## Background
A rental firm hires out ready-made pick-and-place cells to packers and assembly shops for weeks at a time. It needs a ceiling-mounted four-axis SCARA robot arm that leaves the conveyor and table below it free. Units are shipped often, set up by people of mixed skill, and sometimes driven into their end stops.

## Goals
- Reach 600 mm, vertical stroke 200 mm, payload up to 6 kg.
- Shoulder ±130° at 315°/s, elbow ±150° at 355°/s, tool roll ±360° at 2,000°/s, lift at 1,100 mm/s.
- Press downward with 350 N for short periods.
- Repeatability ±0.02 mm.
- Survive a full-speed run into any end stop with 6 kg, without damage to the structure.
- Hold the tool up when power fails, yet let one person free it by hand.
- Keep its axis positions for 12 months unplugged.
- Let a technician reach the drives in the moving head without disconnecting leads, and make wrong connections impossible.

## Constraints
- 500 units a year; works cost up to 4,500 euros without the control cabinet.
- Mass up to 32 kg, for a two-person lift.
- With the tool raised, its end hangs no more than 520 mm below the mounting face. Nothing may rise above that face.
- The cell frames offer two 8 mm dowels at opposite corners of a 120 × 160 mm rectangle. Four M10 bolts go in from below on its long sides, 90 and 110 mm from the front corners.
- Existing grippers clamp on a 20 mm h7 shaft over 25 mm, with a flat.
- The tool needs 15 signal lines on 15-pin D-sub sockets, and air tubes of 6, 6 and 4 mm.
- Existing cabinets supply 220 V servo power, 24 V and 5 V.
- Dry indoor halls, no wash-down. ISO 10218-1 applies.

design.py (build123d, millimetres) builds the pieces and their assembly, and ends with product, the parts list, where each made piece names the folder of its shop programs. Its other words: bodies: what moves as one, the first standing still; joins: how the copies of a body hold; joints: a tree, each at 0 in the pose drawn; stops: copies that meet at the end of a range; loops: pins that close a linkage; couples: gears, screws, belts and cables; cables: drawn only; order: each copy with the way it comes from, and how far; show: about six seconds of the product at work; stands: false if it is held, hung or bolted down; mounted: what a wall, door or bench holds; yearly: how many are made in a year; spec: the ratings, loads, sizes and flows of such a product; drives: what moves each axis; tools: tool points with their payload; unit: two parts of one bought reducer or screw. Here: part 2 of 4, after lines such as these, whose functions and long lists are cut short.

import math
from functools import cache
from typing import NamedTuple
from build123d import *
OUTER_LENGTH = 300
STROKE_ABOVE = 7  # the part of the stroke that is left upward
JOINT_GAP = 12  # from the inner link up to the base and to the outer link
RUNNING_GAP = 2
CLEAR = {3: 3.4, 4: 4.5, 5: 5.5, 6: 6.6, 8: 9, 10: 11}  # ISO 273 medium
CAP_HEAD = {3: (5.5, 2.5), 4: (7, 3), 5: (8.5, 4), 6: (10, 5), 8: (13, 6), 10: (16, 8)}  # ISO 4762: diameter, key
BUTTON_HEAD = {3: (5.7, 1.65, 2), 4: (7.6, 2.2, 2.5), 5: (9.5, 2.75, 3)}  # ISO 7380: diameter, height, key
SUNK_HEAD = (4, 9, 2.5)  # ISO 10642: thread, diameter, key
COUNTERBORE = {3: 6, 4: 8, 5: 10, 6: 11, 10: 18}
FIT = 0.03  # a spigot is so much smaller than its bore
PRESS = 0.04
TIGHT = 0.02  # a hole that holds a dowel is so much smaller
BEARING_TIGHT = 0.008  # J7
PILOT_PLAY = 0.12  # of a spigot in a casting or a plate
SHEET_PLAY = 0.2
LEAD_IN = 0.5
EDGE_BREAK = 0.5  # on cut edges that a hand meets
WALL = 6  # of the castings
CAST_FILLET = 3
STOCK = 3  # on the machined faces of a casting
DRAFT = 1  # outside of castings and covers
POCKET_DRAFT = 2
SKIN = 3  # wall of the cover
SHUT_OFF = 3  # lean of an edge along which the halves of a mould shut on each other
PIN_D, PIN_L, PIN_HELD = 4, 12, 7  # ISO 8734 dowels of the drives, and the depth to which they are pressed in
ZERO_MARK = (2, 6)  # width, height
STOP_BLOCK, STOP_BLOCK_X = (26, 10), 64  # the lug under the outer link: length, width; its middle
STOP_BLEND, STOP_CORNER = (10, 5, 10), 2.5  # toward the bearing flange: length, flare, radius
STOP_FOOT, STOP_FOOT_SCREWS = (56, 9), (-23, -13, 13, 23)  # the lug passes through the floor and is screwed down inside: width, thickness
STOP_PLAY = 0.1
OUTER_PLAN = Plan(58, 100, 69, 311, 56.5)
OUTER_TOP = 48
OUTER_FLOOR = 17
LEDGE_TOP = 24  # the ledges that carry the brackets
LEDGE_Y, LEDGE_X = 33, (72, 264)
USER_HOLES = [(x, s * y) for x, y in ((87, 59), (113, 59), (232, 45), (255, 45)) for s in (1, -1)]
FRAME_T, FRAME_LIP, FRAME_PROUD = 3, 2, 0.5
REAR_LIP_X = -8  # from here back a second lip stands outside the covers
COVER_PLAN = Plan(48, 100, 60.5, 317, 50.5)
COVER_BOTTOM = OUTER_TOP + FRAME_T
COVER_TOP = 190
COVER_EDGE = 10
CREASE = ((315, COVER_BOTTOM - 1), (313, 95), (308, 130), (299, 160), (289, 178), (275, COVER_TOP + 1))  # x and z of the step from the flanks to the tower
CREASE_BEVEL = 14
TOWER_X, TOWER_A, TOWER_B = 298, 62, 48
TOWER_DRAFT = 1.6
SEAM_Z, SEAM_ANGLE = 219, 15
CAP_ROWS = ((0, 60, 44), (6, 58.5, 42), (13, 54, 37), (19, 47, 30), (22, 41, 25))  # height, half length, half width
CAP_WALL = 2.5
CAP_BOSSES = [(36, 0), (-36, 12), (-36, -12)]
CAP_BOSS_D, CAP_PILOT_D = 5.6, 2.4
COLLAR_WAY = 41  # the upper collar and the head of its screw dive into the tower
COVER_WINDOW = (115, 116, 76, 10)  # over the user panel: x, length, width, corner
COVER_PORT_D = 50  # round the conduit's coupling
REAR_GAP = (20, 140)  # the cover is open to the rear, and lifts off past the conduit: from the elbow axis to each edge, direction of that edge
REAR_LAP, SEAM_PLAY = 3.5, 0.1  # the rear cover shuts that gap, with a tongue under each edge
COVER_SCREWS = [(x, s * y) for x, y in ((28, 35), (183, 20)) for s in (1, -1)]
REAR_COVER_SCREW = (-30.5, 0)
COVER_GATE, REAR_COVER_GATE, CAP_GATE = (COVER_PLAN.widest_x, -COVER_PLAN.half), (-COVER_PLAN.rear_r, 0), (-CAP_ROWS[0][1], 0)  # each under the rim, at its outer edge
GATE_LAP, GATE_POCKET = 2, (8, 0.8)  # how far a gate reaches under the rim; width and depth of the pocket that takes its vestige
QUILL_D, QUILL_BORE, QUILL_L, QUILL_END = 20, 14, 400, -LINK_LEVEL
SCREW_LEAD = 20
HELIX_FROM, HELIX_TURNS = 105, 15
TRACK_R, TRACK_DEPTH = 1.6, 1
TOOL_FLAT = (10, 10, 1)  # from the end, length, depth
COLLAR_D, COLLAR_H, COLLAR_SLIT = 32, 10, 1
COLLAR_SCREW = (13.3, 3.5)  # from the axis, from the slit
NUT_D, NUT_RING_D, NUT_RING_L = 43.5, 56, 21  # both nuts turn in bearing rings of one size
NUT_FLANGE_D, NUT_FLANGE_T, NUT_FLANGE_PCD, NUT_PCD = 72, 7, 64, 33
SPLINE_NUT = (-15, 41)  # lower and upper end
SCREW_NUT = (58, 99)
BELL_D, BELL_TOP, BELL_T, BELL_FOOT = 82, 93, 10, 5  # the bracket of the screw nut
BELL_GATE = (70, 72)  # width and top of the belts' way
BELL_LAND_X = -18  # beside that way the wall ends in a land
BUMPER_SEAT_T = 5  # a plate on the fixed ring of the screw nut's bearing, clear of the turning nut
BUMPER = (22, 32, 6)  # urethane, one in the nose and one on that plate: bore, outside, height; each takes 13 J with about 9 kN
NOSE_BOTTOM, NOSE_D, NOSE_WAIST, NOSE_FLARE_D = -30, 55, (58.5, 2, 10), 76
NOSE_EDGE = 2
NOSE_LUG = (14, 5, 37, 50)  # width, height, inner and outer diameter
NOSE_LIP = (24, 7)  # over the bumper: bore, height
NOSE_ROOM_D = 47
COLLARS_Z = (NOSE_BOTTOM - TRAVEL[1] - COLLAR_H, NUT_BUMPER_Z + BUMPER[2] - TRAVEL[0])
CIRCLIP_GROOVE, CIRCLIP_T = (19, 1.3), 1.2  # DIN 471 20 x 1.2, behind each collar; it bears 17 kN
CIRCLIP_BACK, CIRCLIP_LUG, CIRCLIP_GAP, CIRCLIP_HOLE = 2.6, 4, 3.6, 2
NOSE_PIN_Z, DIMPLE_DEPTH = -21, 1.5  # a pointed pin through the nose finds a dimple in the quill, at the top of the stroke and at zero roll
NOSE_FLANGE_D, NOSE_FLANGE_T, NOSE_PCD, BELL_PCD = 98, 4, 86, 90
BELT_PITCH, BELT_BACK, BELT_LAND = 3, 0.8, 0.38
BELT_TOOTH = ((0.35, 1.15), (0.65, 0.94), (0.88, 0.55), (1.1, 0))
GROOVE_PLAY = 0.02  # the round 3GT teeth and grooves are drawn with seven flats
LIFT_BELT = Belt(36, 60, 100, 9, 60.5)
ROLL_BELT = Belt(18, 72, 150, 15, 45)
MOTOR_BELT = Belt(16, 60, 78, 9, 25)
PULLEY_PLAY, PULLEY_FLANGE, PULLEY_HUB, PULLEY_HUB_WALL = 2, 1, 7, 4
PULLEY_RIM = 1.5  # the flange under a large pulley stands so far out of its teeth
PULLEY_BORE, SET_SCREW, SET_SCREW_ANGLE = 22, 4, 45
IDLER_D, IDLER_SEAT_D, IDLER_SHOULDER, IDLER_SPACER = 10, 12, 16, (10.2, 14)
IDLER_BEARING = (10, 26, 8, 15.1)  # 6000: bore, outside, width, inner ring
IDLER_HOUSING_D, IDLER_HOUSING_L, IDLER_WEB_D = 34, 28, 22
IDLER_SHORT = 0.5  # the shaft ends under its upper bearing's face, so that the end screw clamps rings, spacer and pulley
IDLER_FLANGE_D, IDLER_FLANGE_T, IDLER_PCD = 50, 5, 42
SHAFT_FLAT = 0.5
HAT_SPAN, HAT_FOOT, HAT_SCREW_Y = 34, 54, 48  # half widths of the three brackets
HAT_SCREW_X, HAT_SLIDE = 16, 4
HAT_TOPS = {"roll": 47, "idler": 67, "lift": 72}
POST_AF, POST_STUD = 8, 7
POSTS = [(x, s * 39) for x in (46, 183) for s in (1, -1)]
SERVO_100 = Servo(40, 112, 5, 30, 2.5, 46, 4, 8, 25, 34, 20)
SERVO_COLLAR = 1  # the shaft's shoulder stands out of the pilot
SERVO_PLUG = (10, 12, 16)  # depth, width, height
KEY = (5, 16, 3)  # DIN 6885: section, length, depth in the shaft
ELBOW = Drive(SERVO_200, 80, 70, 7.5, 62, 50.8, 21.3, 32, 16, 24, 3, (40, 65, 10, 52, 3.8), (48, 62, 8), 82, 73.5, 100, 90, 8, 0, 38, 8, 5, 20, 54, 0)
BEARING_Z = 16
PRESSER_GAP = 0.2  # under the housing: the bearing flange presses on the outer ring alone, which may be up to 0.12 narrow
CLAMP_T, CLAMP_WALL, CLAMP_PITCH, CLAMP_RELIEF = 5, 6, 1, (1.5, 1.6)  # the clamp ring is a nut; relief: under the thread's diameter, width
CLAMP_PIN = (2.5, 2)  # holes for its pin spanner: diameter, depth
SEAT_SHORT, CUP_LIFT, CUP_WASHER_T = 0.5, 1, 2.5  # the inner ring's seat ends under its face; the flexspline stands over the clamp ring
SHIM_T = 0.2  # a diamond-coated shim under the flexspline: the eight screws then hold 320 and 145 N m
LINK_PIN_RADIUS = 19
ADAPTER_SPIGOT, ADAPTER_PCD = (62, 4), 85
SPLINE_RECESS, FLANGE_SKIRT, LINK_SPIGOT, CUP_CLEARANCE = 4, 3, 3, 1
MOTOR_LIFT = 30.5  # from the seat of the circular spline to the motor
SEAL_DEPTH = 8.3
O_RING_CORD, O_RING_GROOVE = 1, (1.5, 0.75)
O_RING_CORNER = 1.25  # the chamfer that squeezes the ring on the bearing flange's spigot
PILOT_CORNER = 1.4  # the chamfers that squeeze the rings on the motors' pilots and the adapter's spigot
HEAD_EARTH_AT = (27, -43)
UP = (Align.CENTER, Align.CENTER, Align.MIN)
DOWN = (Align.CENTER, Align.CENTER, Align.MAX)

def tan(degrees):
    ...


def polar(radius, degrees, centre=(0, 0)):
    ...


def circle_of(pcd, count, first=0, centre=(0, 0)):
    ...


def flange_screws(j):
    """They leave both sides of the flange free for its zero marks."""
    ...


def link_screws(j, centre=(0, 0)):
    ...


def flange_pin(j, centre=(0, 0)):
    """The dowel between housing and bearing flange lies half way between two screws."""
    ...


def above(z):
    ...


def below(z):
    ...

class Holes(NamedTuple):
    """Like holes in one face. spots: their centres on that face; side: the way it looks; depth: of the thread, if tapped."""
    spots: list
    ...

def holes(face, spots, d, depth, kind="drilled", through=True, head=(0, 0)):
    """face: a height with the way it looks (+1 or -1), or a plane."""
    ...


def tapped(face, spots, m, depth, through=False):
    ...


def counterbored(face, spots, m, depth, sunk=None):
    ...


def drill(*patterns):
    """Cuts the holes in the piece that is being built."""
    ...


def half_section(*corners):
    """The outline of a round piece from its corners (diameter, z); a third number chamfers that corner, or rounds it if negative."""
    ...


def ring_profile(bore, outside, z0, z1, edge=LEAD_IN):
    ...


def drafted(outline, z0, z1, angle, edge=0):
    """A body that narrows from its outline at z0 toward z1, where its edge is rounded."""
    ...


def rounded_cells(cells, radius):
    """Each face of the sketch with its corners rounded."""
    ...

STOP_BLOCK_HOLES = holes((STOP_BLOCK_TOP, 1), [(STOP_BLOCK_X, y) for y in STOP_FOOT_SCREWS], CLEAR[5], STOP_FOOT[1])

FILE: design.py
def lug_outline(play=0):
    (length, flare, radius), half = STOP_BLEND, STOP_BLOCK[1] / 2 + play
    root, tip = STOP_BLOCK_X - STOP_BLOCK[0] / 2 - play, STOP_BLOCK_X + STOP_BLOCK[0] / 2 + play
    side = [(root, half + flare), (root + length, half), (tip, half)]
    with BuildSketch() as outline:
        Polygon(*[(x, -y) for x, y in side], *side[::-1], align=None)
        fillet(outline.vertices().group_by(Axis.X)[1], radius)
        for end in (0, -1):
            fillet(outline.vertices().group_by(Axis.X)[end], STOP_CORNER + play)
    return outline.sketch


def make_stop_block():
    with BuildPart() as block:
        with Locations((STOP_BLOCK_X, 0, LEDGE_TOP)):
            Box(STOP_BLOCK[0], *STOP_FOOT, align=UP)
        extrude(above(RUNNING_GAP) * lug_outline(), LEDGE_TOP - RUNNING_GAP)
        drill(STOP_BLOCK_HOLES)
    return block.part


# ---------------------------------------------------------------- outer link and cover

QUILL_AT = (OUTER_LENGTH, 0)


def pitch_radius(teeth):
    return teeth * BELT_PITCH / (2 * math.pi)


def centres(belt):
    """The distance between the pulleys at which the belt is taut."""
    r1, r2, span = pitch_radius(belt.small), pitch_radius(belt.large), belt.teeth * BELT_PITCH / 2
    for _ in range(30):
        lean = math.asin((r2 - r1) / span)
        span = (belt.teeth * BELT_PITCH - r1 * (math.pi - 2 * lean) - r2 * (math.pi + 2 * lean)) / (2 * math.cos(lean))
    return round(span, 1)


class Hat(NamedTuple):
    """A bracket that straddles the belts: its place, the height of its top, its length."""
    x: float
    top: float
    length: float
    pilot: float
    pcd: float


LIFT_HAT = Hat(OUTER_LENGTH - centres(LIFT_BELT), HAT_TOPS["lift"], 48, SERVO_100.pilot + SHEET_PLAY, SERVO_100.pcd)
IDLER_HAT = Hat(OUTER_LENGTH - centres(ROLL_BELT), HAT_TOPS["idler"], 54, IDLER_HOUSING_D, IDLER_PCD)
ROLL_HAT = Hat(IDLER_HAT.x - centres(MOTOR_BELT), HAT_TOPS["roll"], 48, SERVO_100.pilot + SHEET_PLAY, SERVO_100.pcd)
HAT_FEET = [(s * HAT_SCREW_X, t * HAT_SCREW_Y) for s in (1, -1) for t in (1, -1)]


def flank(plan, x, r, inset):
    """Centre and radius of the arc from the widest place to the round end (x, r), and the point where the two meet."""
    radius = ((x - plan.widest_x) ** 2 + plan.half ** 2 - r ** 2) / (2 * (plan.half - r))
    centre = (plan.widest_x, plan.half - radius)
    return centre, radius - inset, polar(r - inset, math.degrees(math.atan2(-centre[1], x - centre[0])), (x, 0))


def head_outline(plan, inset=0, fair=False):
    """fair: the long flanks are splines, for a moulded surface."""
    widest = (plan.widest_x, plan.half - inset)
    _, rear_radius, rear = flank(plan, 0, plan.rear_r, inset)
    _, radius, front = flank(plan, plan.nose_x, plan.nose_r, inset)
    with BuildSketch() as outline:
        with BuildLine():
            ThreePointArc(rear, (inset - plan.rear_r, 0), (rear[0], -rear[1]))
            for s in (1, -1):
                RadiusArc((rear[0], s * rear[1]), (widest[0], s * widest[1]), s * rear_radius)
                arc = RadiusArc((widest[0], s * widest[1]), (front[0], s * front[1]), s * radius, mode=Mode.PRIVATE)
                Spline(arc @ 0, arc @ 1, tangents=(arc % 0, arc % 1)) if fair else add(arc)
            ThreePointArc(front, (plan.nose_x + plan.nose_r - inset, 0), (front[0], -front[1]))
        make_face()
    return outline.sketch


def crease_outline(x, inset):
    """What is kept of the cover's flanks: they end at x in a bevel that runs into the tower."""
    reach, wide = x + COVER_PLAN.nose_r - inset * math.sqrt(2), 2 * COVER_PLAN.half
    end = x + CREASE_BEVEL - inset
    with BuildSketch() as outline:
        Polygon((-wide, -wide), (reach - wide, -wide), (end, end - reach), (end, reach - end), (reach - wide, wide), (-wide, wide), align=None)
    return outline.sketch


@cache
def outer_casting(stock=0):
    """The tray with its ledges as cast; stock lies on the bottom and on the rim."""
    top, bottom = OUTER_TOP + stock, JOINT_GAP - stock
    with BuildSketch() as channel:  # the low floor between the ledges
        with Locations((sum(LEDGE_X) / 2, 0)):
            Rectangle(LEDGE_X[1] - LEDGE_X[0], 2 * LEDGE_Y)
        with Locations(QUILL_AT):
            Circle(NOSE_FLANGE_D / 2 + 1, mode=Mode.SUBTRACT)
    with BuildPart() as link:
        add(drafted(head_outline(OUTER_PLAN, (bottom - OUTER_TOP) * tan(DRAFT)), bottom, top, DRAFT))
        add(drafted(head_outline(OUTER_PLAN, WALL - 1 - stock * tan(POCKET_DRAFT)), top, LEDGE_TOP + STOCK, POCKET_DRAFT, 2), mode=Mode.SUBTRACT)
        add(drafted(rounded_cells(channel.sketch, 2 * CAST_FILLET)[0], LEDGE_TOP + STOCK + 1, OUTER_FLOOR, POCKET_DRAFT, CAST_FILLET), mode=Mode.SUBTRACT)
    return link.part


BELL_SCREWS = [polar(BELL_PCD / 2, 60 * k) for k in range(-2, 3)]  # the sixth place is left to the belts
NOSE_SCREWS = [polar(NOSE_PCD / 2, s * angle) for angle in (30, 150) for s in (1, -1)]
OUTER_DRIVE_HOLES = tapped((JOINT_GAP, -1), flange_screws(ELBOW), 4, LEDGE_TOP - JOINT_GAP, True)
OUTER_USER_HOLES = tapped((JOINT_GAP, -1), USER_HOLES, 4, LEDGE_TOP - JOINT_GAP, True)
OUTER_HAT_HOLES = tapped((LEDGE_TOP, 1), [(hat.x + x, y) for hat in (ROLL_HAT, IDLER_HAT, LIFT_HAT) for x, y in HAT_FEET], 4, 8.5)
OUTER_EARTH_HOLE = tapped((LEDGE_TOP, 1), [HEAD_EARTH_AT], 4, 8.5)
OUTER_POST_HOLES = tapped((LEDGE_TOP, 1), POSTS, 5, POST_STUD + 1.5)
OUTER_NOSE_HOLES = tapped((LEDGE_TOP, 1), [(OUTER_LENGTH + x, y) for x, y in BELL_SCREWS + NOSE_SCREWS], 4, 8.5)
OUTER_STOP_HOLES = tapped((LEDGE_TOP, 1), [spot[:2] for spot in STOP_BLOCK_HOLES.spots], 5, 8.5)


def make_outer_link():
    with BuildPart() as link:
        add(outer_casting())
        chamfer(link.faces().sort_by(Axis.Z)[0].edges(), EDGE_BREAK)
        extrude(above(LEDGE_TOP) * head_outline(OUTER_PLAN, WALL), OUTER_TOP, dir=(0, 0, 1), mode=Mode.SUBTRACT)  # the ledges are milled level
        with Locations((0, 0, JOINT_GAP)):  # seat of the elbow drive
            Cylinder(ELBOW.housing_d / 2, OUTER_TOP, align=UP, mode=Mode.SUBTRACT)
            Cone(ELBOW.housing_d / 2 + LEAD_IN, ELBOW.housing_d / 2, LEAD_IN, align=UP, mode=Mode.SUBTRACT)
        with Locations((*QUILL_AT, LEDGE_TOP)):  # seat of the nose
            Cylinder(NOSE_FLARE_D / 2, OUTER_TOP, align=DOWN, mode=Mode.SUBTRACT)
            Cone(NOSE_FLARE_D / 2, NOSE_FLARE_D / 2 + LEAD_IN, LEAD_IN, align=DOWN, mode=Mode.SUBTRACT)
        with Locations((*QUILL_AT, JOINT_GAP)):
            Cone(NOSE_FLARE_D / 2 + EDGE_BREAK, NOSE_FLARE_D / 2, EDGE_BREAK, align=UP, mode=Mode.SUBTRACT)
        extrude(above(JOINT_GAP) * lug_outline(STOP_PLAY), LEDGE_TOP - JOINT_GAP, mode=Mode.SUBTRACT)
        drill(OUTER_DRIVE_HOLES, OUTER_USER_HOLES, OUTER_HAT_HOLES, OUTER_EARTH_HOLE, OUTER_POST_HOLES, OUTER_NOSE_HOLES, OUTER_STOP_HOLES)
    return link.part


SEAM = Plane((TOWER_X, 0, SEAM_Z), x_dir=(1, 0, -tan(SEAM_ANGLE)), z_dir=(tan(SEAM_ANGLE), 0, 1))


def tower_outline(inset=0):
    with BuildSketch() as outline:
        with Locations((TOWER_X, 0)):
            Ellipse(TOWER_A - inset, TOWER_B - inset)
    return outline.sketch


@cache
def cover_hood(inset=0):
    with BuildPart() as hood:
        loft([above(z) * head_outline(COVER_PLAN, inset + (z - COVER_BOTTOM) * tan(DRAFT), True) for z in (COVER_BOTTOM, COVER_TOP - inset)], ruled=True)
        fillet(hood.edges().group_by(Axis.Z)[-1], COVER_EDGE - inset)
    return hood.part


@cache
def cover_body(inset=0):
    """The outside of the cover, or with an inset the room under it."""
    tower_top = SEAM_Z + TOWER_A * tan(SEAM_ANGLE) + 1
    with BuildPart() as tower:
        loft([above(z) * tower_outline(inset + (z - COVER_BOTTOM) * tan(TOWER_DRAFT)) for z in (COVER_BOTTOM, tower_top)], ruled=True)
        split(bisect_by=SEAM.offset(-inset), keep=Keep.BOTTOM)
        if inset:  # the corner under the tower's deck
            fillet(tower.faces().sort_by(Axis.Z)[-1].edges(), SKIN / 2)
    with BuildPart() as body:
        add(cover_hood(inset))
        loft([above(z) * crease_outline(x, inset + (z - COVER_BOTTOM) * tan(DRAFT)) for x, z in CREASE], mode=Mode.INTERSECT)
        if inset:  # the corner behind the step of each flank
            rising = body.edges().filter_by_position(Axis.Z, COVER_BOTTOM + 1, COVER_TOP - inset - 0.5)
            fillet([edge for edge in rising if edge.center().X > CREASE[-1][0] and abs(edge.center().Y) > TOWER_B / 2], SKIN / 2)
        add(tower.part)
        if not inset:  # the corner between the low deck and the tower
            deck = body.faces().filter_by(Plane.XY).sort_by(Axis.Z)[-1]
            fillet([edge for edge in deck.edges() if edge.center().X > TOWER_X - TOWER_A], SKIN / 2)
    return body.part


def rear_sector(grow):
    """What lies behind the edges of the cover's gap, which is wider at the bottom. It begins inside the port."""
    (aside, angle), reach = REAR_GAP, 2 * COVER_PLAN.rear_r
    start = polar(aside + grow + (COVER_TOP - COVER_BOTTOM) * tan(SHUT_OFF), angle - 90)
    side = [polar(reach, angle, start), start]
    with BuildSketch() as outline:
        Polygon(*[(x, -y) for x, y in side], *side[::-1], align=None)
    return drafted(outline.sketch, COVER_BOTTOM, COVER_TOP + 1, SHUT_OFF)


def cover_openings():
    """What passes through the top of the cover, seen from above: through the low deck, and through the tower's."""
    with BuildSketch() as low:
        Circle(COVER_PORT_D / 2)
        with Locations((COVER_WINDOW[0], 0)):
            RectangleRounded(*COVER_WINDOW[1:])
        with Locations(*POSTS):  # room for the heads of the panel's screws
            Circle(COUNTERBORE[6] / 2)
        with Locations(*COVER_SCREWS, REAR_COVER_SCREW):
            Circle(2)
    with BuildSketch() as high:
        with Locations(QUILL_AT):
            Circle(COLLAR_WAY / 2)
        with Locations(*[tuple(SEAM.from_local_coords((x, y, -SKIN / 2)))[:2] for x, y in CAP_BOSSES]):
            Circle(2)
    return low.sketch, high.sketch


def gate_pocket(face, gate, outward):
    """In the face on which a moulded rim stands, under its gate; cut in the piece that is being built."""
    (width, depth), reach = GATE_POCKET, GATE_LAP + 1
    with Locations(face.location * Pos(*gate) * Rot(0, 0, outward) * Pos(-GATE_LAP / 2, 0, -depth)):
        Box(reach, width, depth + FRAME_LIP, align=UP, mode=Mode.SUBTRACT)


def make_cover():
    low, high = cover_openings()
    with BuildPart() as cover:
        add(cover_body())
        add(cover_body(SKIN), mode=Mode.SUBTRACT)
        extrude(above(COVER_TOP) * low, -SKIN, mode=Mode.SUBTRACT)
        extrude(above(COVER_TOP) * high, TOWER_A, mode=Mode.SUBTRACT)
        add(rear_sector(0), mode=Mode.SUBTRACT)
        add(cover_hood(SKIN / 2) & rear_sector(REAR_LAP), mode=Mode.SUBTRACT)
        gate_pocket(SEAM, CAP_GATE, 180)
    return cover.part


def rear_cover_body():
    with BuildPart() as body:
        add(cover_hood(0) & rear_sector(-SEAM_PLAY))
        add(cover_hood(SKIN / 2 + SEAM_PLAY) & rear_sector(REAR_LAP - SEAM_PLAY))
    return body.part


def make_rear_cover():
    with BuildPart() as cover:
        add(rear_cover_body())
        add(cover_hood(SKIN), mode=Mode.SUBTRACT)
        extrude(above(COVER_TOP) * cover_openings()[0], -SKIN, mode=Mode.SUBTRACT)
    return cover.part


CAP_TOP = CAP_ROWS[-1][0]
CAP_HOLE = ((OUTER_LENGTH - TOWER_X) / math.cos(math.radians(SEAM_ANGLE)) - (CAP_TOP - CAP_WALL / 2) * tan(SEAM_ANGLE), COLLAR_WAY + 3)  # place, diameter


@cache
def cap_dome(inset=0):
    with BuildPart() as dome:
        for z, a, b in CAP_ROWS:
            with BuildSketch(above(z * (CAP_TOP - inset) / CAP_TOP)):
                Ellipse(a - inset * (1 - z / CAP_TOP / 2), b - inset * (1 - z / CAP_TOP / 2))
        loft()
    return dome.part


def make_cap():
    lean = CAP_TOP * tan(0.6)
    with BuildPart() as room:  # the bosses stand in it, cored to the wall
        add(cap_dome(CAP_WALL))
        with Locations(*CAP_BOSSES):
            Cone(CAP_BOSS_D / 2, CAP_BOSS_D / 2 + lean, CAP_TOP, align=UP, mode=Mode.SUBTRACT)
            Cone(CAP_PILOT_D / 2, CAP_PILOT_D / 2 - lean, CAP_TOP, align=UP)
        add(cap_dome(CAP_WALL), mode=Mode.INTERSECT)
    with BuildPart() as cap:
        add(cap_dome())
        add(room.part, mode=Mode.SUBTRACT)
        with Locations((CAP_HOLE[0], 0, CAP_TOP)):
            Cylinder(CAP_HOLE[1] / 2, 2 * CAP_WALL, align=DOWN, mode=Mode.SUBTRACT)
    return cap.part


def cover_foot(inset):
    with BuildSketch() as outline:
        add(head_outline(COVER_PLAN, inset))
        add(crease_outline(CREASE[0][0], inset), mode=Mode.INTERSECT)
        add(tower_outline(inset))
    return outline.sketch


def make_cover_frame():
    play = 0.3
    with BuildPart() as frame:
        extrude(above(OUTER_TOP) * head_outline(OUTER_PLAN, -FRAME_PROUD), FRAME_T, dir=(0, 0, 1))
        fillet(frame.edges().group_by(Axis.Z)[-1], FRAME_T / 2)
        with BuildSketch(above(OUTER_TOP)):  # the lip that lies inside the link
            add(head_outline(OUTER_PLAN, WALL))
            add(head_outline(OUTER_PLAN, WALL + FRAME_LIP), mode=Mode.SUBTRACT)
        extrude(amount=FRAME_T, dir=(0, 0, -1))
        extrude(above(COVER_BOTTOM) * cover_foot(SKIN + play), FRAME_T, dir=(0, 0, 1))  # the lip inside the cover
        with BuildSketch(above(COVER_BOTTOM)):
            add(head_outline(COVER_PLAN, -play - FRAME_LIP))
            add(head_outline(COVER_PLAN, -play), mode=Mode.SUBTRACT)
            split(bisect_by=Plane.YZ.offset(REAR_LIP_X), keep=Keep.BOTTOM)
        extrude(amount=FRAME_LIP, dir=(0, 0, 1))
        add(loft([above(z) * cover_foot(SKIN + play + FRAME_LIP + lean) for z, lean in ((OUTER_TOP, 0), (COVER_BOTTOM + FRAME_T, 0.1))], ruled=True, mode=Mode.PRIVATE), mode=Mode.SUBTRACT)
        gate_pocket(above(COVER_BOTTOM), COVER_GATE, -90)
        gate_pocket(above(COVER_BOTTOM), REAR_COVER_GATE, 180)
    return frame.part


# ---------------------------------------------------------------- standard parts

def hexagon(across_flats, z0, z1, mode=Mode.ADD):
    with BuildSketch() as outline:
        RegularPolygon(across_flats / 2, 6, major_radius=False)
    extrude(above(z0) * outline.sketch, z1 - z0, mode=mode)


@cache
def make_cap_screw(m, length):
    head, key = CAP_HEAD[m]
    with BuildPart() as screw:
        revolve(half_section((0, -length), (m, -length, m / 10), (m, 0), (head, 0), (head, m, m / 10), (0, m)))
        hexagon(key, m / 2, m, Mode.SUBTRACT)
    return screw.part


@cache
def make_button_screw(m, length):
    head, height, key = BUTTON_HEAD[m]
    with BuildPart() as screw:
        revolve(half_section((0, -length), (m, -length, m / 10), (m, 0), (head, 0), (head, height, -0.8 * height), (0, height)))
        hexagon(key, height / 3, height, Mode.SUBTRACT)
    return screw.part


@cache
def make_countersunk_screw(length):
    m, head, key = SUNK_HEAD
    with BuildPart() as screw:
        revolve(half_section((0, -length), (m, -length, m / 10), (m, (m - head) / 2), (head, 0), (0, 0)))
        hexagon(key, -2, 0, Mode.SUBTRACT)
    return screw.part


def make_tapping_screw(d=2.9, length=9.5, head=5.5, height=2.4):
    with BuildPart() as screw:
        revolve(half_section((0, -length), (d, -length, d / 3), (d, 0), (head, 0), (head, height, -1), (0, height)))
        with Locations((0, 0, height)):
            for angle in (0, 90):
                Box(d, 0.7, height, rotation=(0, 0, angle), mode=Mode.SUBTRACT)
    return screw.part


@cache
def make_washer(bore, outside, thickness):
    with BuildPart() as washer:
        Cylinder(outside / 2, thickness, align=UP)
        Hole(bore / 2)
    return washer.part


@cache
def make_nut(thread, across_flats, height):
    """Hangs under z = 0."""
    with BuildPart() as nut:
        hexagon(across_flats, -height, 0)
        Hole(thread / 2)
    return nut.part


def make_earth_nut():
    """ISO 4032 M4"""
    with BuildPart() as nut:
        hexagon(7, 0, 3.2)
        Hole(4 / 2)
    return nut.part


@cache
def make_dowel(d, length):
    with BuildPart() as dowel:
        revolve(half_section((0, 0), (d, 0, d / 10), (d, length, d / 10), (0, length)))
    return dowel.part


@cache
def make_bumper():
    bore, outside, height = BUMPER
    with BuildPart() as bumper:
        revolve(half_section(*ring_profile(bore, outside, 0, height)))
    return bumper.part


@cache
def make_circlip():
    """As it sits in its groove."""
    inner, across = CIRCLIP_GROOVE[0] / 2, (CIRCLIP_GAP + CIRCLIP_LUG) / 2
    down = math.sqrt((inner + CIRCLIP_LUG - CIRCLIP_HOLE) ** 2 - across ** 2)
    with BuildPart() as ring:
        with BuildSketch() as flat:
            with Locations((0, 0.2 * CIRCLIP_BACK)):
                Circle(inner + 0.8 * CIRCLIP_BACK)
            with Locations((-across, -0.6 * inner), (across, -0.6 * inner)):
                Rectangle(CIRCLIP_LUG, inner + CIRCLIP_LUG, align=(Align.CENTER, Align.MAX))
            Circle(inner + CIRCLIP_LUG, mode=Mode.INTERSECT)
            Circle(inner, mode=Mode.SUBTRACT)
            Rectangle(CIRCLIP_GAP, inner + 2 * CIRCLIP_LUG, align=(Align.CENTER, Align.MAX), mode=Mode.SUBTRACT)
            fillet(flat.vertices(), 0.15 * CIRCLIP_BACK)
            with Locations((-across, -down), (across, -down)):
                Circle(CIRCLIP_HOLE / 2, mode=Mode.SUBTRACT)
        extrude(amount=CIRCLIP_T)
    return ring.part


def make_bearing_inner_ring():
    bore, _, width, ring = IDLER_BEARING
    with BuildPart() as inner:
        revolve(half_section(*ring_profile(bore, ring, 0, width, 0.3)))
    return inner.part


def make_bearing_outer_ring():
    _, outside, width, ring = IDLER_BEARING
    with BuildPart() as outer:
        revolve(half_section((ring + 0.1, 0.3), (IDLER_WEB_D, 0.3), (IDLER_WEB_D, 0), (outside, 0, 0.3),
                             (outside, width, 0.3), (IDLER_WEB_D, width), (IDLER_WEB_D, width - 0.3), (ring + 0.1, width - 0.3)))
    return outer.part


# ---------------------------------------------------------------- servo motors: the flange lies on z = 0, the shaft points down

def stator_length(servo):
    return servo.length - servo.brake_l - servo.encoder_l


def shaft_shoulder(servo):
    return -servo.pilot_l - SERVO_COLLAR


def servo_screws(servo):
    return holes((servo.flange_t, 1), circle_of(servo.pcd, 4, 45), CLEAR[servo.screw], servo.flange_t)


def servo_outline(servo):
    """The square case, with its corners cut back for the screws."""
    room = CAP_HEAD[servo.screw][0] / 2 + 1
    corner = servo.pcd / 2 / math.sqrt(2) + servo.frame / 4 - room
    with BuildSketch() as outline:
        Rectangle(servo.frame, servo.frame)
        with GridLocations(2 * corner, 2 * corner, 2, 2):
            RectangleRounded(servo.frame / 2, servo.frame / 2, room, mode=Mode.SUBTRACT)
    return outline.sketch


def plug_at(servo, part):
    """The middle of the power, brake or encoder plug."""
    angle, top = {"power": (0, stator_length(servo)), "brake": (-90, servo.length - servo.encoder_l), "encoder": (90, servo.length)}[part]
    return Rot(0, 0, angle) * Pos((servo.frame + SERVO_PLUG[0]) / 2, 0, top - 2 - SERVO_PLUG[2] / 2)


@cache
def make_servo_stator(servo):
    length = stator_length(servo)
    with BuildPart() as stator:
        Box(servo.frame, servo.frame, servo.flange_t, align=UP)
        chamfer(stator.edges().filter_by(Axis.Z), servo.frame / 20)
        extrude(servo_outline(servo), length)
        Cylinder((servo.pilot - FIT) / 2, servo.pilot_l, align=DOWN)
        Hole(servo.shaft / 2 + 0.55)
        with Locations((0, 0, servo.flange_t + 2)):
            Cylinder(servo.frame / 4 + 0.5, length - servo.flange_t - 6, align=UP, mode=Mode.SUBTRACT)
        with Locations(plug_at(servo, "power")):
            Box(*SERVO_PLUG)
        drill(servo_screws(servo))
    return stator.part


def key_at(servo):
    """The key's underside, which looks at the shaft's axis."""
    return Plane((0, servo.shaft / 2 - KEY[2], 3 - servo.shaft_l + KEY[1] / 2), x_dir=(0, 0, 1), z_dir=(0, 1, 0))


@cache
def make_servo_rotor(servo):
    """The large motors have a keyway and a tapped end, the small ones a flat."""
    end, shoulder, low, high, tail = -servo.shaft_l, shaft_shoulder(servo), servo.flange_t + 3, stator_length(servo) - 5, servo.length - servo.encoder_l / 2
    with BuildPart() as rotor:
        revolve(half_section((0, end), (servo.shaft, end, LEAD_IN), (servo.shaft, shoulder), (servo.shaft + 1, shoulder), (servo.shaft + 1, low),
                             (servo.frame / 2, low), (servo.frame / 2, high), (servo.shaft + 1, high), (servo.shaft + 1, tail), (0, tail)))
        if servo.brake_l:
            with Locations((servo.shaft - SHAFT_FLAT, 0, end)):
                Box(servo.shaft, servo.shaft, shoulder - end - 0.5, align=UP, mode=Mode.SUBTRACT)
        else:
            with BuildSketch(key_at(servo)):
                SlotOverall(KEY[1], KEY[0])
            extrude(amount=KEY[0], mode=Mode.SUBTRACT)
            drill(tapped((end, -1), [(0, 0)], 5, 12))
    return rotor.part


@cache
def make_servo_brake(servo):
    with BuildPart() as brake:
        extrude(above(stator_length(servo)) * servo_outline(servo), servo.brake_l)
        Cylinder(servo.shaft / 2 + 0.6, servo.length, align=UP, mode=Mode.SUBTRACT)
        with Locations(plug_at(servo, "brake")):
            Box(*SERVO_PLUG)
    return brake.part


@cache
def make_servo_encoder(servo):
    with BuildPart() as encoder:
        extrude(above(servo.length - servo.encoder_l) * servo_outline(servo), servo.encoder_l)
        chamfer(encoder.edges().group_by(Axis.Z)[-1], 1)
        Cylinder(servo.shaft / 2 + 0.6, servo.length - servo.encoder_l / 2 + 1, align=UP, mode=Mode.SUBTRACT)
        with Locations(plug_at(servo, "encoder")):
            Box(*SERVO_PLUG)
    return encoder.part


def make_key():
    with BuildPart() as key:
        with BuildSketch():
            SlotOverall(KEY[1], KEY[0])
        extrude(amount=KEY[0])
    return key.part


# ---------------------------------------------------------------- shoulder and elbow drives

HOUSING_FOOT = JOINT_GAP + PRESSER_GAP


class Levels(NamedTuple):
    bearing_top: float
    ring_top: float  # of the clamp ring
    flange_top: float  # of the output flange
    cup: float  # underside of the flexspline's boss
    boss_top: float
    seat: float  # of the circular spline
    spline_top: float
    lid: float  # top of the motor flange
    motor: float


def levels(j):
    bearing_top = BEARING_Z + j.bearing[2]
    cup = bearing_top + CLAMP_T + CUP_LIFT
    seat = cup + j.cup_l
    return Levels(bearing_top, bearing_top + CLAMP_T, cup - SHIM_T, cup, cup + round(j.teeth_d / 12, 1), seat, seat + j.spline_w, seat + MOTOR_LIFT - j.adapter_t, seat + MOTOR_LIFT)


def clamp_thread(j):
    return j.bearing[0] - 2


def drive_holes(j):
    """The screw circles and dowels of a drive. Twelve screws go through motor flange and circular spline into the housing."""
    z, m = levels(j), j.screw
    housing, boss, spline = circle_of(j.housing_pcd, 8, j.housing_turn), circle_of(j.boss_pcd, 8), circle_of(j.spline_pcd, 12)
    motor, adapter = circle_of(j.servo.pcd, 4, 45), circle_of(ADAPTER_PCD, 4, 15)
    return {"flange to casting": counterbored((RUNNING_GAP, -1), flange_screws(j), 4, JOINT_GAP - RUNNING_GAP),
            "flange to housing": counterbored((RUNNING_GAP, -1), housing, 4, JOINT_GAP - RUNNING_GAP),
            "flange pin": holes((RUNNING_GAP, -1), [flange_pin(j)], PIN_D, JOINT_GAP - RUNNING_GAP, "reamed"),
            "housing foot": tapped((HOUSING_FOOT, -1), housing, 4, 8),
            "housing pin": holes((HOUSING_FOOT, -1), [flange_pin(j)], PIN_D - TIGHT, PIN_HELD, "reamed", False),
            "housing top": tapped((z.seat, 1), spline, m, 11),
            "output foot": tapped((0, -1), link_screws(j), j.link_screw, 9.5),
            "output pin": holes((0, -1), [(LINK_PIN_RADIUS, 0)], PIN_D - TIGHT, PIN_HELD, "reamed", False),
            "output top": tapped((z.flange_top, 1), boss, m, 10.5),
            "clamp ring": holes((z.ring_top, 1), circle_of(clamp_thread(j) + CLAMP_WALL, 4, 45), *CLAMP_PIN, through=False),
            "cup": holes((z.boss_top + CUP_WASHER_T, 1), boss, CLEAR[m], z.boss_top + CUP_WASHER_T - z.cup),
            "spline": holes((z.spline_top, 1), spline, CLEAR[m], j.spline_w),
            "motor flange": counterbored((z.lid, 1), spline, m, z.lid - z.spline_top),
            "motor flange top": tapped((z.lid, 1), adapter, 4, 8.5) if j.adapter_t else tapped((z.lid, 1), motor, j.servo.screw, 10),
            "adapter": holes((z.motor, 1), adapter, CLEAR[4], j.adapter_t),
            "adapter to motor": tapped((z.motor, 1), motor, j.servo.screw, j.adapter_t, True)}


def o_ring_groove(j, face, way):
    middle, (width, depth) = j.o_ring + O_RING_CORD, O_RING_GROOVE
    return half_section((middle - width, face), (middle + width, face), (middle + width, face + way * depth), (middle - width, face + way * depth))


def bearing_flange_profile(j):
    bore, spigot = j.seal[0] + 6, j.bearing[1] - PILOT_PLAY
    return ((j.seal[1], RUNNING_GAP, LEAD_IN), (j.flange_d, RUNNING_GAP, LEAD_IN), (j.flange_d, JOINT_GAP, LEAD_IN), (spigot, JOINT_GAP),
            (spigot, BEARING_Z, LEAD_IN), (bore, BEARING_Z), (bore, RUNNING_GAP + SEAL_DEPTH), (j.seal[1], RUNNING_GAP + SEAL_DEPTH))

def make_bearing_flange(j):
    with BuildPart() as flange:
        revolve(half_section(*bearing_flange_profile(j)))
        with PolarLocations(j.flange_d / 2, 2, 90):  # they face the zero marks of the inner link
            Cylinder(ZERO_MARK[0] / 2, JOINT_GAP, align=UP, mode=Mode.SUBTRACT)
        drill(*[drive_holes(j)[name] for name in ("flange to casting", "flange to housing", "flange pin")])
    return flange.part


def drive_housing_profile(j):
    z, outside, bore, relief = levels(j), j.housing_d - PILOT_PLAY, j.teeth_d + CUP_CLEARANCE, round(j.bearing[3]) + 3
    return ((j.bearing[1], HOUSING_FOOT, O_RING_CORNER), (outside, HOUSING_FOOT, LEAD_IN), (outside, z.seat + SPLINE_RECESS, 1), (j.spline_d, z.seat + SPLINE_RECESS, LEAD_IN),
            (j.spline_d, z.seat), (bore, z.seat), (bore, z.bearing_top + 2), (relief, z.bearing_top + 2), (relief, z.bearing_top), (j.bearing[1], z.bearing_top))


def make_drive_housing(j):
    with BuildPart() as housing:
        revolve(half_section(*drive_housing_profile(j)))
        revolve(o_ring_groove(j, levels(j).seat, -1), mode=Mode.SUBTRACT)
        drill(*[drive_holes(j)[name] for name in ("housing foot", "housing pin", "housing top")])
    return housing.part


def output_flange_profile(j, relief=True):
    z, pilot, spigot, thread = levels(j), j.link_pilot - PILOT_PLAY, j.boss_bore - FIT, clamp_thread(j)
    seat_top, (under, width) = z.bearing_top - SEAT_SHORT, CLAMP_RELIEF
    neck = [(thread - under, seat_top), (thread - under, seat_top + width), (thread, seat_top + width)] if relief else [(thread, seat_top)]
    return ((0, -LINK_SPIGOT), (pilot, -LINK_SPIGOT, LEAD_IN), (pilot, 0), (j.seal[0], 0, 1), (j.seal[0], BEARING_Z), (j.bearing[0], BEARING_Z), (j.bearing[0], seat_top, LEAD_IN),
            *neck, (thread, z.ring_top, LEAD_IN), (j.boss_d, z.ring_top), (j.boss_d, z.flange_top), (spigot, z.flange_top), (spigot, z.cup + 4, LEAD_IN), (0, z.cup + 4))


def make_output_flange(j):
    with BuildPart() as flange:
        revolve(half_section(*output_flange_profile(j)))
        drill(*[drive_holes(j)[name] for name in ("output foot", "output pin", "output top")])
    return flange.part


def clamp_ring_profile(j):
    return ring_profile(clamp_thread(j), clamp_thread(j) + 2 * CLAMP_WALL, levels(j).bearing_top, levels(j).ring_top, 0.3)


def make_clamp_ring(j):
    with BuildPart() as ring:
        revolve(half_section(*clamp_ring_profile(j)))
        drill(drive_holes(j)["clamp ring"])
    return ring.part


def boss_ring(j, thickness):
    with BuildPart() as ring:
        Cylinder(j.boss_d / 2, thickness, align=UP)
        Hole(j.boss_bore / 2)
        with PolarLocations(j.boss_pcd / 2, 8):
            Hole(CLEAR[j.screw] / 2)
    return ring.part


def make_cup_washer(j):
    return boss_ring(j, CUP_WASHER_T)


@cache
def make_friction_shim(j):
    return boss_ring(j, SHIM_T)


def motor_flange_profile(j):
    z, outside, room, bore = levels(j), j.housing_d - 1, j.teeth_d + CUP_CLEARANCE, ADAPTER_SPIGOT[0] if j.adapter_t else j.servo.pilot
    return ((j.spline_d, z.spline_top - FLANGE_SKIRT, LEAD_IN), (outside, z.spline_top - FLANGE_SKIRT, LEAD_IN), (outside, z.lid, 1), (bore, z.lid, PILOT_CORNER),
            (bore, z.spline_top + 3), (room, z.spline_top + 3), (room, z.spline_top), (j.spline_d, z.spline_top))


def make_motor_flange(j):
    with BuildPart() as flange:
        revolve(half_section(*motor_flange_profile(j)))
        revolve(o_ring_groove(j, levels(j).spline_top, 1), mode=Mode.SUBTRACT)
        drill(drive_holes(j)["motor flange"], drive_holes(j)["motor flange top"])
    return flange.part


def motor_adapter_profile(j):
    z, outside, spigot, end = levels(j), j.housing_d - 1, ADAPTER_SPIGOT[0] - FIT, levels(j).lid - ADAPTER_SPIGOT[1]
    return (j.servo.pilot, end, LEAD_IN), (spigot, end, LEAD_IN), (spigot, z.lid), (outside, z.lid, LEAD_IN), (outside, z.motor, 1), (j.servo.pilot, z.motor, PILOT_CORNER)


def make_motor_adapter(j):
    """It goes on the motor before the wave generator, and comes off the gear with both."""
    with BuildPart() as adapter:
        revolve(half_section(*motor_adapter_profile(j)))
        drill(drive_holes(j)["adapter"], drive_holes(j)["adapter to motor"])
    return adapter.part


def make_circular_spline(j):
    """The fine teeth of the set are drawn as smooth faces"""
    z = levels(j)
    with BuildPart() as ring:
        revolve(half_section(*ring_profile(j.teeth_d + 0.1, j.spline_d - FIT, z.seat, z.spline_top)))
        drill(drive_holes(j)["spline"])
    return ring.part


def make_flexspline(j):
    z, cup, wall = levels(j), j.teeth_d - 1.2, 0.6
    with BuildPart() as flexspline:
        revolve(half_section((j.boss_bore, z.cup), (j.boss_d, z.cup), (j.boss_d, z.cup + 0.4), (cup, z.cup + 0.4, -3), (cup, z.seat - 1), (j.teeth_d - 0.4, z.seat),
                             (j.teeth_d - 0.4, z.spline_top), (cup - 2 * wall, z.spline_top), (cup - 2 * wall, z.cup + 0.4 + wall, wall - 3),
                             (j.boss_d, z.cup + 0.4 + wall), (j.boss_d, z.boss_top), (j.boss_bore, z.boss_top)))
        drill(drive_holes(j)["cup"])
    return flexspline.part


def make_wave_generator(j):
    """With a keyed hub that reaches the shoulder of the motor's shaft."""
    z, shaft, rim, balls = levels(j), j.servo.shaft, j.teeth_d - 2.6, round(0.82 * j.teeth_d)
    top, hub_top = z.spline_top - 0.3, z.motor + shaft_shoulder(j.servo)
    with BuildPart() as generator:
        revolve(half_section((shaft, z.seat), (rim, z.seat, LEAD_IN), (rim, top), (balls + 3, top), (balls + 3, top - 2), (balls - 3, top - 2), (balls - 3, top),
                             (shaft + 10, top), (shaft + 10, hub_top, LEAD_IN), (shaft, hub_top)))
        with Locations((0, shaft / 2, z.seat)):
            Box(KEY[0], 2 * (KEY[0] - KEY[2] + 0.3), MOTOR_LIFT, align=UP, mode=Mode.SUBTRACT)
    return generator.part


def make_roller_outer_ring(j):
    _, outside, width, pitch, roller = j.bearing
    top, middle, track = BEARING_Z + width, BEARING_Z + width / 2, roller / math.sqrt(2)
    with BuildPart() as ring:
        revolve(half_section((pitch + 0.5, BEARING_Z), (outside, BEARING_Z, 0.6), (outside, top, 0.6), (pitch + 0.5, top),
                             (pitch + 0.5, middle + track), (pitch + 0.5 + 2 * track, middle), (pitch + 0.5, middle - track)))
    return ring.part


def make_roller_inner_ring(j):
    """The row of crossed rollers is drawn as one ridge on this ring"""
    bore, _, width, pitch, roller = j.bearing
    top, middle, track = BEARING_Z + width, BEARING_Z + width / 2, roller / math.sqrt(2)
    with BuildPart() as ring:
        revolve(half_section((bore, BEARING_Z, 0.6), (pitch - 0.5, BEARING_Z), (pitch - 0.5, middle - track), (pitch + 0.4, middle - track), (pitch + 0.4 + 2 * track, middle),
                             (pitch + 0.4, middle + track), (pitch - 0.5, middle + track), (pitch - 0.5, top), (bore, top, 0.6)))
    return ring.part


def make_shaft_seal(j):
    """DIN 3760 type A; the open side faces the grease."""
    shaft, outside, width = j.seal
    top = RUNNING_GAP + SEAL_DEPTH
    low = top - width
    with BuildPart() as seal:
        revolve(half_section((shaft + 3.5, low), (outside, low, 0.6), (outside, top, 0.6), (outside - 4, top), (outside - 4, low + 2.2), (shaft + 5, low + 2.2),
                             (shaft + 5.5, top - 0.5), (shaft + 3.5, top - 0.5), (shaft, top - 2.3), (shaft + 3.3, low + 2.2)))
    return seal.part


@cache
def make_o_ring(bore):
    with BuildPart() as ring:
        Torus((bore + O_RING_CORD) / 2, O_RING_CORD / 2)
    return ring.part


# ---------------------------------------------------------------- quill, its nuts and their housings; on the quill's axis

NOSE_TOP = LEDGE_TOP + NOSE_FLANGE_T
NUT_FLANGE_SCREWS = circle_of(NUT_FLANGE_PCD, 6, 30)
NUT_SCREWS = circle_of(NUT_PCD, 6)
TRACK_AT = QUILL_D / 2 + TRACK_R - TRACK_DEPTH
CIRCLIP_FACES = (below(COLLARS_Z[0]), above(COLLARS_Z[1] + COLLAR_H))  # the backs of the collars


def make_quill():
    """Hollow shaft with a ball thread, four straight tracks, a flat for the tool and a groove for each circlip."""
    top = QUILL_END + QUILL_L
    with BuildSketch(Plane.XZ) as track:
        with Locations((TRACK_AT, 0)):
            Circle(TRACK_R)
    with BuildPart() as turn:
        sweep(track.sketch, Edge.make_helix(SCREW_LEAD, SCREW_LEAD, TRACK_AT), is_frenet=True)
    with BuildPart() as quill:
        revolve(half_section(*ring_profile(QUILL_BORE, QUILL_D, QUILL_END, top, 0.8)))
        for k in range(HELIX_TURNS):
            add(Pos(0, 0, QUILL_END + HELIX_FROM + k * SCREW_LEAD) * Rot(0, 0, 20) * turn.part, mode=Mode.SUBTRACT)
        with Locations((0, 0, QUILL_END)):
            with PolarLocations(TRACK_AT + 0.1, 4, 45):
                Cylinder(TRACK_R, QUILL_L, align=UP, mode=Mode.SUBTRACT)
        with Locations((0, QUILL_D - TOOL_FLAT[2], QUILL_END + TOOL_FLAT[0])):
            Box(QUILL_D, QUILL_D, TOOL_FLAT[1], align=UP, mode=Mode.SUBTRACT)
        (root, width), outside = CIRCLIP_GROOVE, QUILL_D + 1
        for face in CIRCLIP_FACES:
            revolve(face * half_section((root, 0), (outside, 0), (outside, width), (root, width)), mode=Mode.SUBTRACT)
        with Locations(Plane((QUILL_D / 2 - DIMPLE_DEPTH, 0, NOSE_PIN_Z - STROKE_ABOVE), z_dir=(1, 0, 0))):
            Cone(0, PIN_D / 2, PIN_D / 2, align=UP, mode=Mode.SUBTRACT)
    return quill.part


@cache
def make_nut_ring():
    """Outer ring of a nut's angular contact bearing; its flange lies on z = 0."""
    low, bore = NUT_FLANGE_T - NUT_RING_L, NUT_D + 0.1
    with BuildPart() as ring:
        revolve(half_section((bore, low), (NUT_RING_D - FIT, low, LEAD_IN), (NUT_RING_D - FIT, 0), (NUT_FLANGE_D - FIT, 0), (NUT_FLANGE_D - FIT, NUT_FLANGE_T, LEAD_IN),
                             (bore, NUT_FLANGE_T), (bore, 3), (bore + 5, 3), (bore + 5, low + 4), (bore, low + 4)))
        drill(NUT_RING_HOLES)
    return ring.part


def turning_nut(ends, seat):
    """A nut's body; the two rows of balls of its bearing are drawn as one ridge"""
    low, high = seat + NUT_FLANGE_T - NUT_RING_L + 4.05, seat + 2.95
    return half_section((QUILL_D + 0.1, ends[0]), (NUT_D, ends[0], LEAD_IN), (NUT_D, low), (NUT_D + 5, low), (NUT_D + 5, high), (NUT_D, high),
                        (NUT_D, ends[1], LEAD_IN), (QUILL_D + 0.1, ends[1]))


NUT_RING_HOLES = counterbored((NUT_FLANGE_T, 1), NUT_FLANGE_SCREWS, 4, NUT_FLANGE_T)
SPLINE_NUT_HOLES = tapped((SPLINE_NUT[1], 1), NUT_SCREWS, 4, 11)
SCREW_NUT_HOLES = tapped((SCREW_NUT[0], -1), NUT_SCREWS, 4, 11)


def make_spline_nut():
    with BuildPart() as nut:
        revolve(turning_nut(SPLINE_NUT, NOSE_TOP))
        with Locations((0, 0, SPLINE_NUT[0] + 4)):  # the four rows of balls
            with PolarLocations(TRACK_AT + 0.1, 4, 45):
                Cylinder(TRACK_R - 0.05, SPLINE_NUT[1] - SPLINE_NUT[0] - 8, align=UP)
        drill(SPLINE_NUT_HOLES)
    return nut.part


def make_screw_nut():
    with BuildPart() as nut:
        revolve(turning_nut(SCREW_NUT, BELL_TOP))
        drill(SCREW_NUT_HOLES)
    return nut.part


BUMPER_SEAT_HOLES = holes((BUMPER_SEAT_T, 1), NUT_FLANGE_SCREWS, CLEAR[4], BUMPER_SEAT_T)


def bumper_seat_outline():
    with BuildSketch() as outline:
        Circle(BELL_D / 2)
        Circle(BUMPER[0] / 2, mode=Mode.SUBTRACT)
    return outline.sketch


def make_bumper_seat():
    with BuildPart() as seat:
        extrude(bumper_seat_outline(), BUMPER_SEAT_T)
        drill(BUMPER_SEAT_HOLES)
    return seat.part


COLLAR_PROFILE = (*ring_profile(QUILL_D, COLLAR_D, 0, COLLAR_H)[:3], (QUILL_D, COLLAR_H, 0.1))  # the edge that bears on the circlip is square
COLLAR_FACE = Plane((COLLAR_SCREW[0], COLLAR_SCREW[1], COLLAR_H / 2), x_dir=(1, 0, 0), z_dir=(0, 1, 0))


def make_collar():
    with BuildPart() as collar:
        revolve(half_section(*COLLAR_PROFILE))
        with Locations((COLLAR_D / 2, 0, 0)):
            Box(COLLAR_D - QUILL_BORE, COLLAR_SLIT, COLLAR_H, align=UP, mode=Mode.SUBTRACT)
        with Locations(COLLAR_FACE):
            Cylinder(COUNTERBORE[3] / 2, COLLAR_D / 2, align=UP, mode=Mode.SUBTRACT)
            Cylinder(CLEAR[3] / 2, COLLAR_SCREW[1], align=DOWN, mode=Mode.SUBTRACT)
            Cylinder(3 / 2, COLLAR_D / 2, align=DOWN, mode=Mode.SUBTRACT)
    return collar.part


NOSE_FLANGE_HOLES = holes((NOSE_TOP, 1), NOSE_SCREWS, CLEAR[4], NOSE_FLANGE_T, "countersunk", head=(SUNK_HEAD[1], 0))
NOSE_BELL_HOLES = holes((NOSE_TOP, 1), BELL_SCREWS, CLEAR[4], NOSE_FLANGE_T)
NOSE_PIN_HOLE = Holes([(NOSE_D / 2 + 1, 0, NOSE_PIN_Z)], (1, 0, 0), PIN_D, (NOSE_D - NOSE_LIP[0]) / 2 + 2, "reamed")
NOSE_LIP_Z = NOSE_BOTTOM + BUMPER[2]
NOSE_RING_HOLES = tapped((NOSE_TOP, 1), NUT_FLANGE_SCREWS, 4, 9)
NOSE_LUG_Z = NOSE_BOTTOM - NOSE_LUG[1]
NOSE_SEAT_Z = NOSE_TOP + NUT_FLANGE_T - NUT_RING_L - 1
NOSE_PROFILE = ((NOSE_LIP[0], NOSE_LIP_Z), (NOSE_LUG[2], NOSE_LIP_Z), (NOSE_LUG[2], NOSE_LUG_Z), (NOSE_LUG[3], NOSE_LUG_Z, 1),
                (NOSE_LUG[3], NOSE_BOTTOM), (NOSE_D, NOSE_BOTTOM, -NOSE_EDGE),
                (NOSE_WAIST[0], NOSE_WAIST[1], -NOSE_WAIST[2]), (NOSE_FLARE_D - PILOT_PLAY, JOINT_GAP), (NOSE_FLARE_D - PILOT_PLAY, LEDGE_TOP), (NOSE_FLANGE_D, LEDGE_TOP),
                (NOSE_FLANGE_D, NOSE_TOP, LEAD_IN), (NUT_RING_D, NOSE_TOP, LEAD_IN), (NUT_RING_D, NOSE_SEAT_Z), (NOSE_ROOM_D, NOSE_SEAT_Z),
                (NOSE_ROOM_D, NOSE_LIP_Z + NOSE_LIP[1]), (NOSE_LIP[0], NOSE_LIP_Z + NOSE_LIP[1], LEAD_IN))


def make_nose():
    with BuildPart() as nose:
        revolve(half_section(*NOSE_PROFILE))
        with BuildSketch(above(NOSE_LUG_Z)):  # all of the lowest ring goes but a lug at the rear
            Circle(NOSE_FLARE_D / 2)
            Rectangle(NOSE_D, NOSE_LUG[0], align=(Align.MAX, Align.CENTER), mode=Mode.SUBTRACT)
        extrude(amount=NOSE_LUG[1], mode=Mode.SUBTRACT)
        drill(NOSE_FLANGE_HOLES, NOSE_BELL_HOLES, NOSE_RING_HOLES, NOSE_PIN_HOLE)
    return nose.part


BELL_FOOT_HOLES = holes((NOSE_TOP + BELL_FOOT, 1), BELL_SCREWS, CLEAR[4], BELL_FOOT)
BELL_RING_HOLES = tapped((BELL_TOP, 1), NUT_FLANGE_SCREWS, 4, BELL_T, True)
BELL_PROFILE = ((NUT_FLANGE_D, NOSE_TOP, LEAD_IN), (NOSE_FLANGE_D, NOSE_TOP, LEAD_IN), (NOSE_FLANGE_D, NOSE_TOP + BELL_FOOT, LEAD_IN), (BELL_D, NOSE_TOP + BELL_FOOT),
                (BELL_D, BELL_TOP, 1), (NUT_RING_D, BELL_TOP, LEAD_IN), (NUT_RING_D, BELL_TOP - BELL_T), (NUT_FLANGE_D, BELL_TOP - BELL_T))


def make_bell():
    """Centred on the flange of the spline nut's ring, it carries the screw nut."""
    with BuildPart() as bell:
        revolve(half_section(*BELL_PROFILE))
        Box(NOSE_FLANGE_D, *BELL_GATE, align=(Align.MAX, Align.CENTER, Align.MIN), mode=Mode.SUBTRACT)
        with Locations((BELL_LAND_X, 0, NOSE_TOP + BELL_FOOT)):
            Box(BELL_D, BELL_D, BELL_GATE[1] - NOSE_TOP - BELL_FOOT, align=(Align.MAX, Align.CENTER, Align.MIN), mode=Mode.SUBTRACT)
        drill(BELL_FOOT_HOLES, BELL_RING_HOLES)
    return bell.part


# ---------------------------------------------------------------- belt drives

def tip_d(teeth):
    return round(2 * (pitch_radius(teeth) - BELT_LAND), 2)


def pulley_ends(belt, play=PULLEY_PLAY):
    return belt.z - (belt.width + play) / 2, belt.z + (belt.width + play) / 2


def grooves(teeth, first=0):
    """The belt's tooth as it lies round a pulley, with play."""
    tips, side = tip_d(teeth) / 2, [(u + GROOVE_PLAY, h + GROOVE_PLAY) for u, h in BELT_TOOTH] + [(BELT_TOOTH[-1][0] + 0.2, -0.2)]
    corners = [polar(tips - h, math.degrees(u / pitch_radius(teeth))) for u, h in [(-u, h) for u, h in side[::-1]] + side]
    with BuildSketch() as pattern:
        with PolarLocations(0, teeth, first):
            Polygon(*corners[::-1], align=None)
    return pattern.sketch


def make_belt(belt):
    """The large pulley turns about the origin, the small one on -x."""
    span, small, large = centres(belt), pitch_radius(belt.small), pitch_radius(belt.large)
    lean = math.degrees(math.asin((large - small) / span))

    def loop(out):
        with BuildLine() as line:
            ThreePointArc(polar(large + out, 0), polar(large + out, 45), polar(large + out, 90 + lean))
            Line(polar(large + out, 90 + lean), polar(small + out, 90 + lean, (-span, 0)))
            ThreePointArc(*[polar(small + out, a, (-span, 0)) for a in (90 + lean, 180, 270 - lean)])
            Line(polar(small + out, 270 - lean, (-span, 0)), polar(large + out, 270 - lean))
            ThreePointArc(polar(large + out, 270 - lean), polar(large + out, -45), polar(large + out, 0))
        return line.wire()

    pitch_line, tooth = loop(0), [(-u, h) for u, h in BELT_TOOTH[::-1]] + list(BELT_TOOTH)
    spots = [((k + u / BELT_PITCH) / belt.teeth % 1, BELT_LAND + h) for k in range(belt.teeth) for u, h in tooth]
    inside = [pitch_line @ t + (pitch_line % t).rotate(Axis.Z, 90) * depth for t, depth in spots]
    with BuildPart() as band:
        extrude(above(belt.z) * Face(loop(BELT_BACK), [Wire.make_polygon(inside)]), belt.width / 2, both=True)
    return band.part


def hub_middle(belt, hub):
    return belt.z + hub * ((belt.width + PULLEY_PLAY + PULLEY_HUB) / 2 + PULLEY_FLANGE)


def set_screw_faces(belt, bore, hub):
    """Where the two set screws bear: one on the shaft's flat, one at right angles to it."""
    return [Plane((*polar(bore / 2 - flat, angle), hub_middle(belt, hub)), z_dir=(*polar(1, angle), 0)) for angle, flat in ((0, SHAFT_FLAT), (-90, 0))]


def make_small_pulley(belt, bore, hub):
    """Flanged; hub: 1 above the teeth, -1 below them."""
    low, high = pulley_ends(belt)
    with BuildPart() as pulley:
        with Locations((0, 0, belt.z)):
            Cylinder(tip_d(belt.small) / 2, high - low)
        extrude(above(low) * grooves(belt.small, 180 + 180 * (belt.teeth % 2) / belt.small - SET_SCREW_ANGLE), high - low, dir=(0, 0, 1), mode=Mode.SUBTRACT)
        with Locations((0, 0, low - PULLEY_FLANGE), (0, 0, high)):
            Cylinder(round(pitch_radius(belt.small)) + 2, PULLEY_FLANGE, align=UP)
        with Locations((0, 0, hub_middle(belt, hub))):
            Cylinder(bore / 2 + PULLEY_HUB_WALL, PULLEY_HUB)
        Cylinder(bore / 2, COVER_TOP, align=UP, mode=Mode.SUBTRACT)
        with Locations(*[face.offset(-1) for face in set_screw_faces(belt, bore, hub)]):
            Cylinder(SET_SCREW / 2, bore, align=UP, mode=Mode.SUBTRACT)
    return pulley.part


def make_set_screw():
    with BuildPart() as screw:
        revolve(half_section((0, -SET_SCREW), (SET_SCREW, -SET_SCREW, 0.5), (SET_SCREW, 0), (0, 0)))
        hexagon(SET_SCREW / 2, -1.5, 0, Mode.SUBTRACT)
    return screw.part


ROLL_ENDS, LIFT_ENDS, DISC_ENDS = pulley_ends(ROLL_BELT, 1), pulley_ends(LIFT_BELT), pulley_ends(MOTOR_BELT)
ROLL_PULLEY_HOLES = counterbored((ROLL_ENDS[1], 1), NUT_SCREWS, 4, ROLL_ENDS[1] - SPLINE_NUT[1])
LIFT_PULLEY_HOLES = holes((LIFT_ENDS[0] - PULLEY_FLANGE, -1), NUT_SCREWS, CLEAR[4], SCREW_NUT[0] - LIFT_ENDS[0] + PULLEY_FLANGE, "countersunk", head=(SUNK_HEAD[1], 0))


def large_pulley(teeth, ends, bore, recess=None, *patterns):
    """A flange under the teeth carries the belt. recess: from and to, for the end of a nut."""
    low, high = ends
    with BuildPart() as pulley:
        with Locations((0, 0, low)):
            Cylinder(tip_d(teeth) / 2, high - low, align=UP)
        extrude(above(low) * grooves(teeth), high - low, dir=(0, 0, 1), mode=Mode.SUBTRACT)
        with Locations((0, 0, low)):
            Cylinder(tip_d(teeth) / 2 + PULLEY_RIM, PULLEY_FLANGE, align=DOWN)
        Cylinder(bore / 2, COVER_TOP, align=UP, mode=Mode.SUBTRACT)
        if recess:
            mouth, floor = recess
            wide, inward = NUT_D + FIT, math.copysign(LEAD_IN, floor - mouth)
            revolve(half_section((0, mouth), (wide + 2 * LEAD_IN, mouth), (wide, mouth + inward), (wide, floor), (0, floor)), mode=Mode.SUBTRACT)
        drill(*patterns)
    return pulley.part


def make_roll_pulley():
    return large_pulley(ROLL_BELT.large, ROLL_ENDS, PULLEY_BORE, (ROLL_ENDS[0] - PULLEY_FLANGE, SPLINE_NUT[1]), ROLL_PULLEY_HOLES)


def make_lift_pulley():
    return large_pulley(LIFT_BELT.large, LIFT_ENDS, PULLEY_BORE, (LIFT_ENDS[1], SCREW_NUT[0]), LIFT_PULLEY_HOLES)


def make_idler_pulley():
    return large_pulley(MOTOR_BELT.large, DISC_ENDS, IDLER_SEAT_D)


IDLER_STEP = pulley_ends(ROLL_BELT)[0] - PULLEY_FLANGE
IDLER_LOW = hub_middle(ROLL_BELT, 1) + PULLEY_HUB / 2
IDLER_TOP = IDLER_LOW + IDLER_HOUSING_L
IDLER_END = IDLER_TOP - IDLER_SHORT
IDLER_FLAT = (hub_middle(ROLL_BELT, 1), 6)  # middle, length
IDLER_END_HOLE = tapped((IDLER_END, 1), [(0, 0)], 5, 11)
IDLER_SHAFT_PROFILE = ((0, DISC_ENDS[0]), (IDLER_SEAT_D + PRESS, DISC_ENDS[0], LEAD_IN), (IDLER_SEAT_D + PRESS, DISC_ENDS[1]), (IDLER_SHOULDER, DISC_ENDS[1]),
                       (IDLER_SHOULDER, IDLER_STEP), (IDLER_D, IDLER_STEP), (IDLER_D, IDLER_END, LEAD_IN), (0, IDLER_END))


def make_idler_shaft():
    with BuildPart() as shaft:
        revolve(half_section(*IDLER_SHAFT_PROFILE))
        with Locations((IDLER_D - SHAFT_FLAT, 0, IDLER_FLAT[0])):
            Box(IDLER_D, IDLER_D, IDLER_FLAT[1], mode=Mode.SUBTRACT)
        drill(IDLER_END_HOLE)
    return shaft.part


IDLER_SPACER_PROFILE = ring_profile(*IDLER_SPACER, IDLER_LOW + IDLER_BEARING[2], IDLER_TOP - IDLER_BEARING[2], 0.3)


def make_idler_spacer():
    with BuildPart() as spacer:
        revolve(half_section(*IDLER_SPACER_PROFILE))
    return spacer.part


IDLER_FLANGE_TOP = IDLER_HAT.top + IDLER_FLANGE_T
IDLER_HOUSING_HOLES = holes((IDLER_FLANGE_TOP, 1), circle_of(IDLER_PCD, 4, 45), CLEAR[4], IDLER_FLANGE_T)
IDLER_SEAT, IDLER_SPIGOT = IDLER_BEARING[1] - BEARING_TIGHT, IDLER_HOUSING_D - SHEET_PLAY
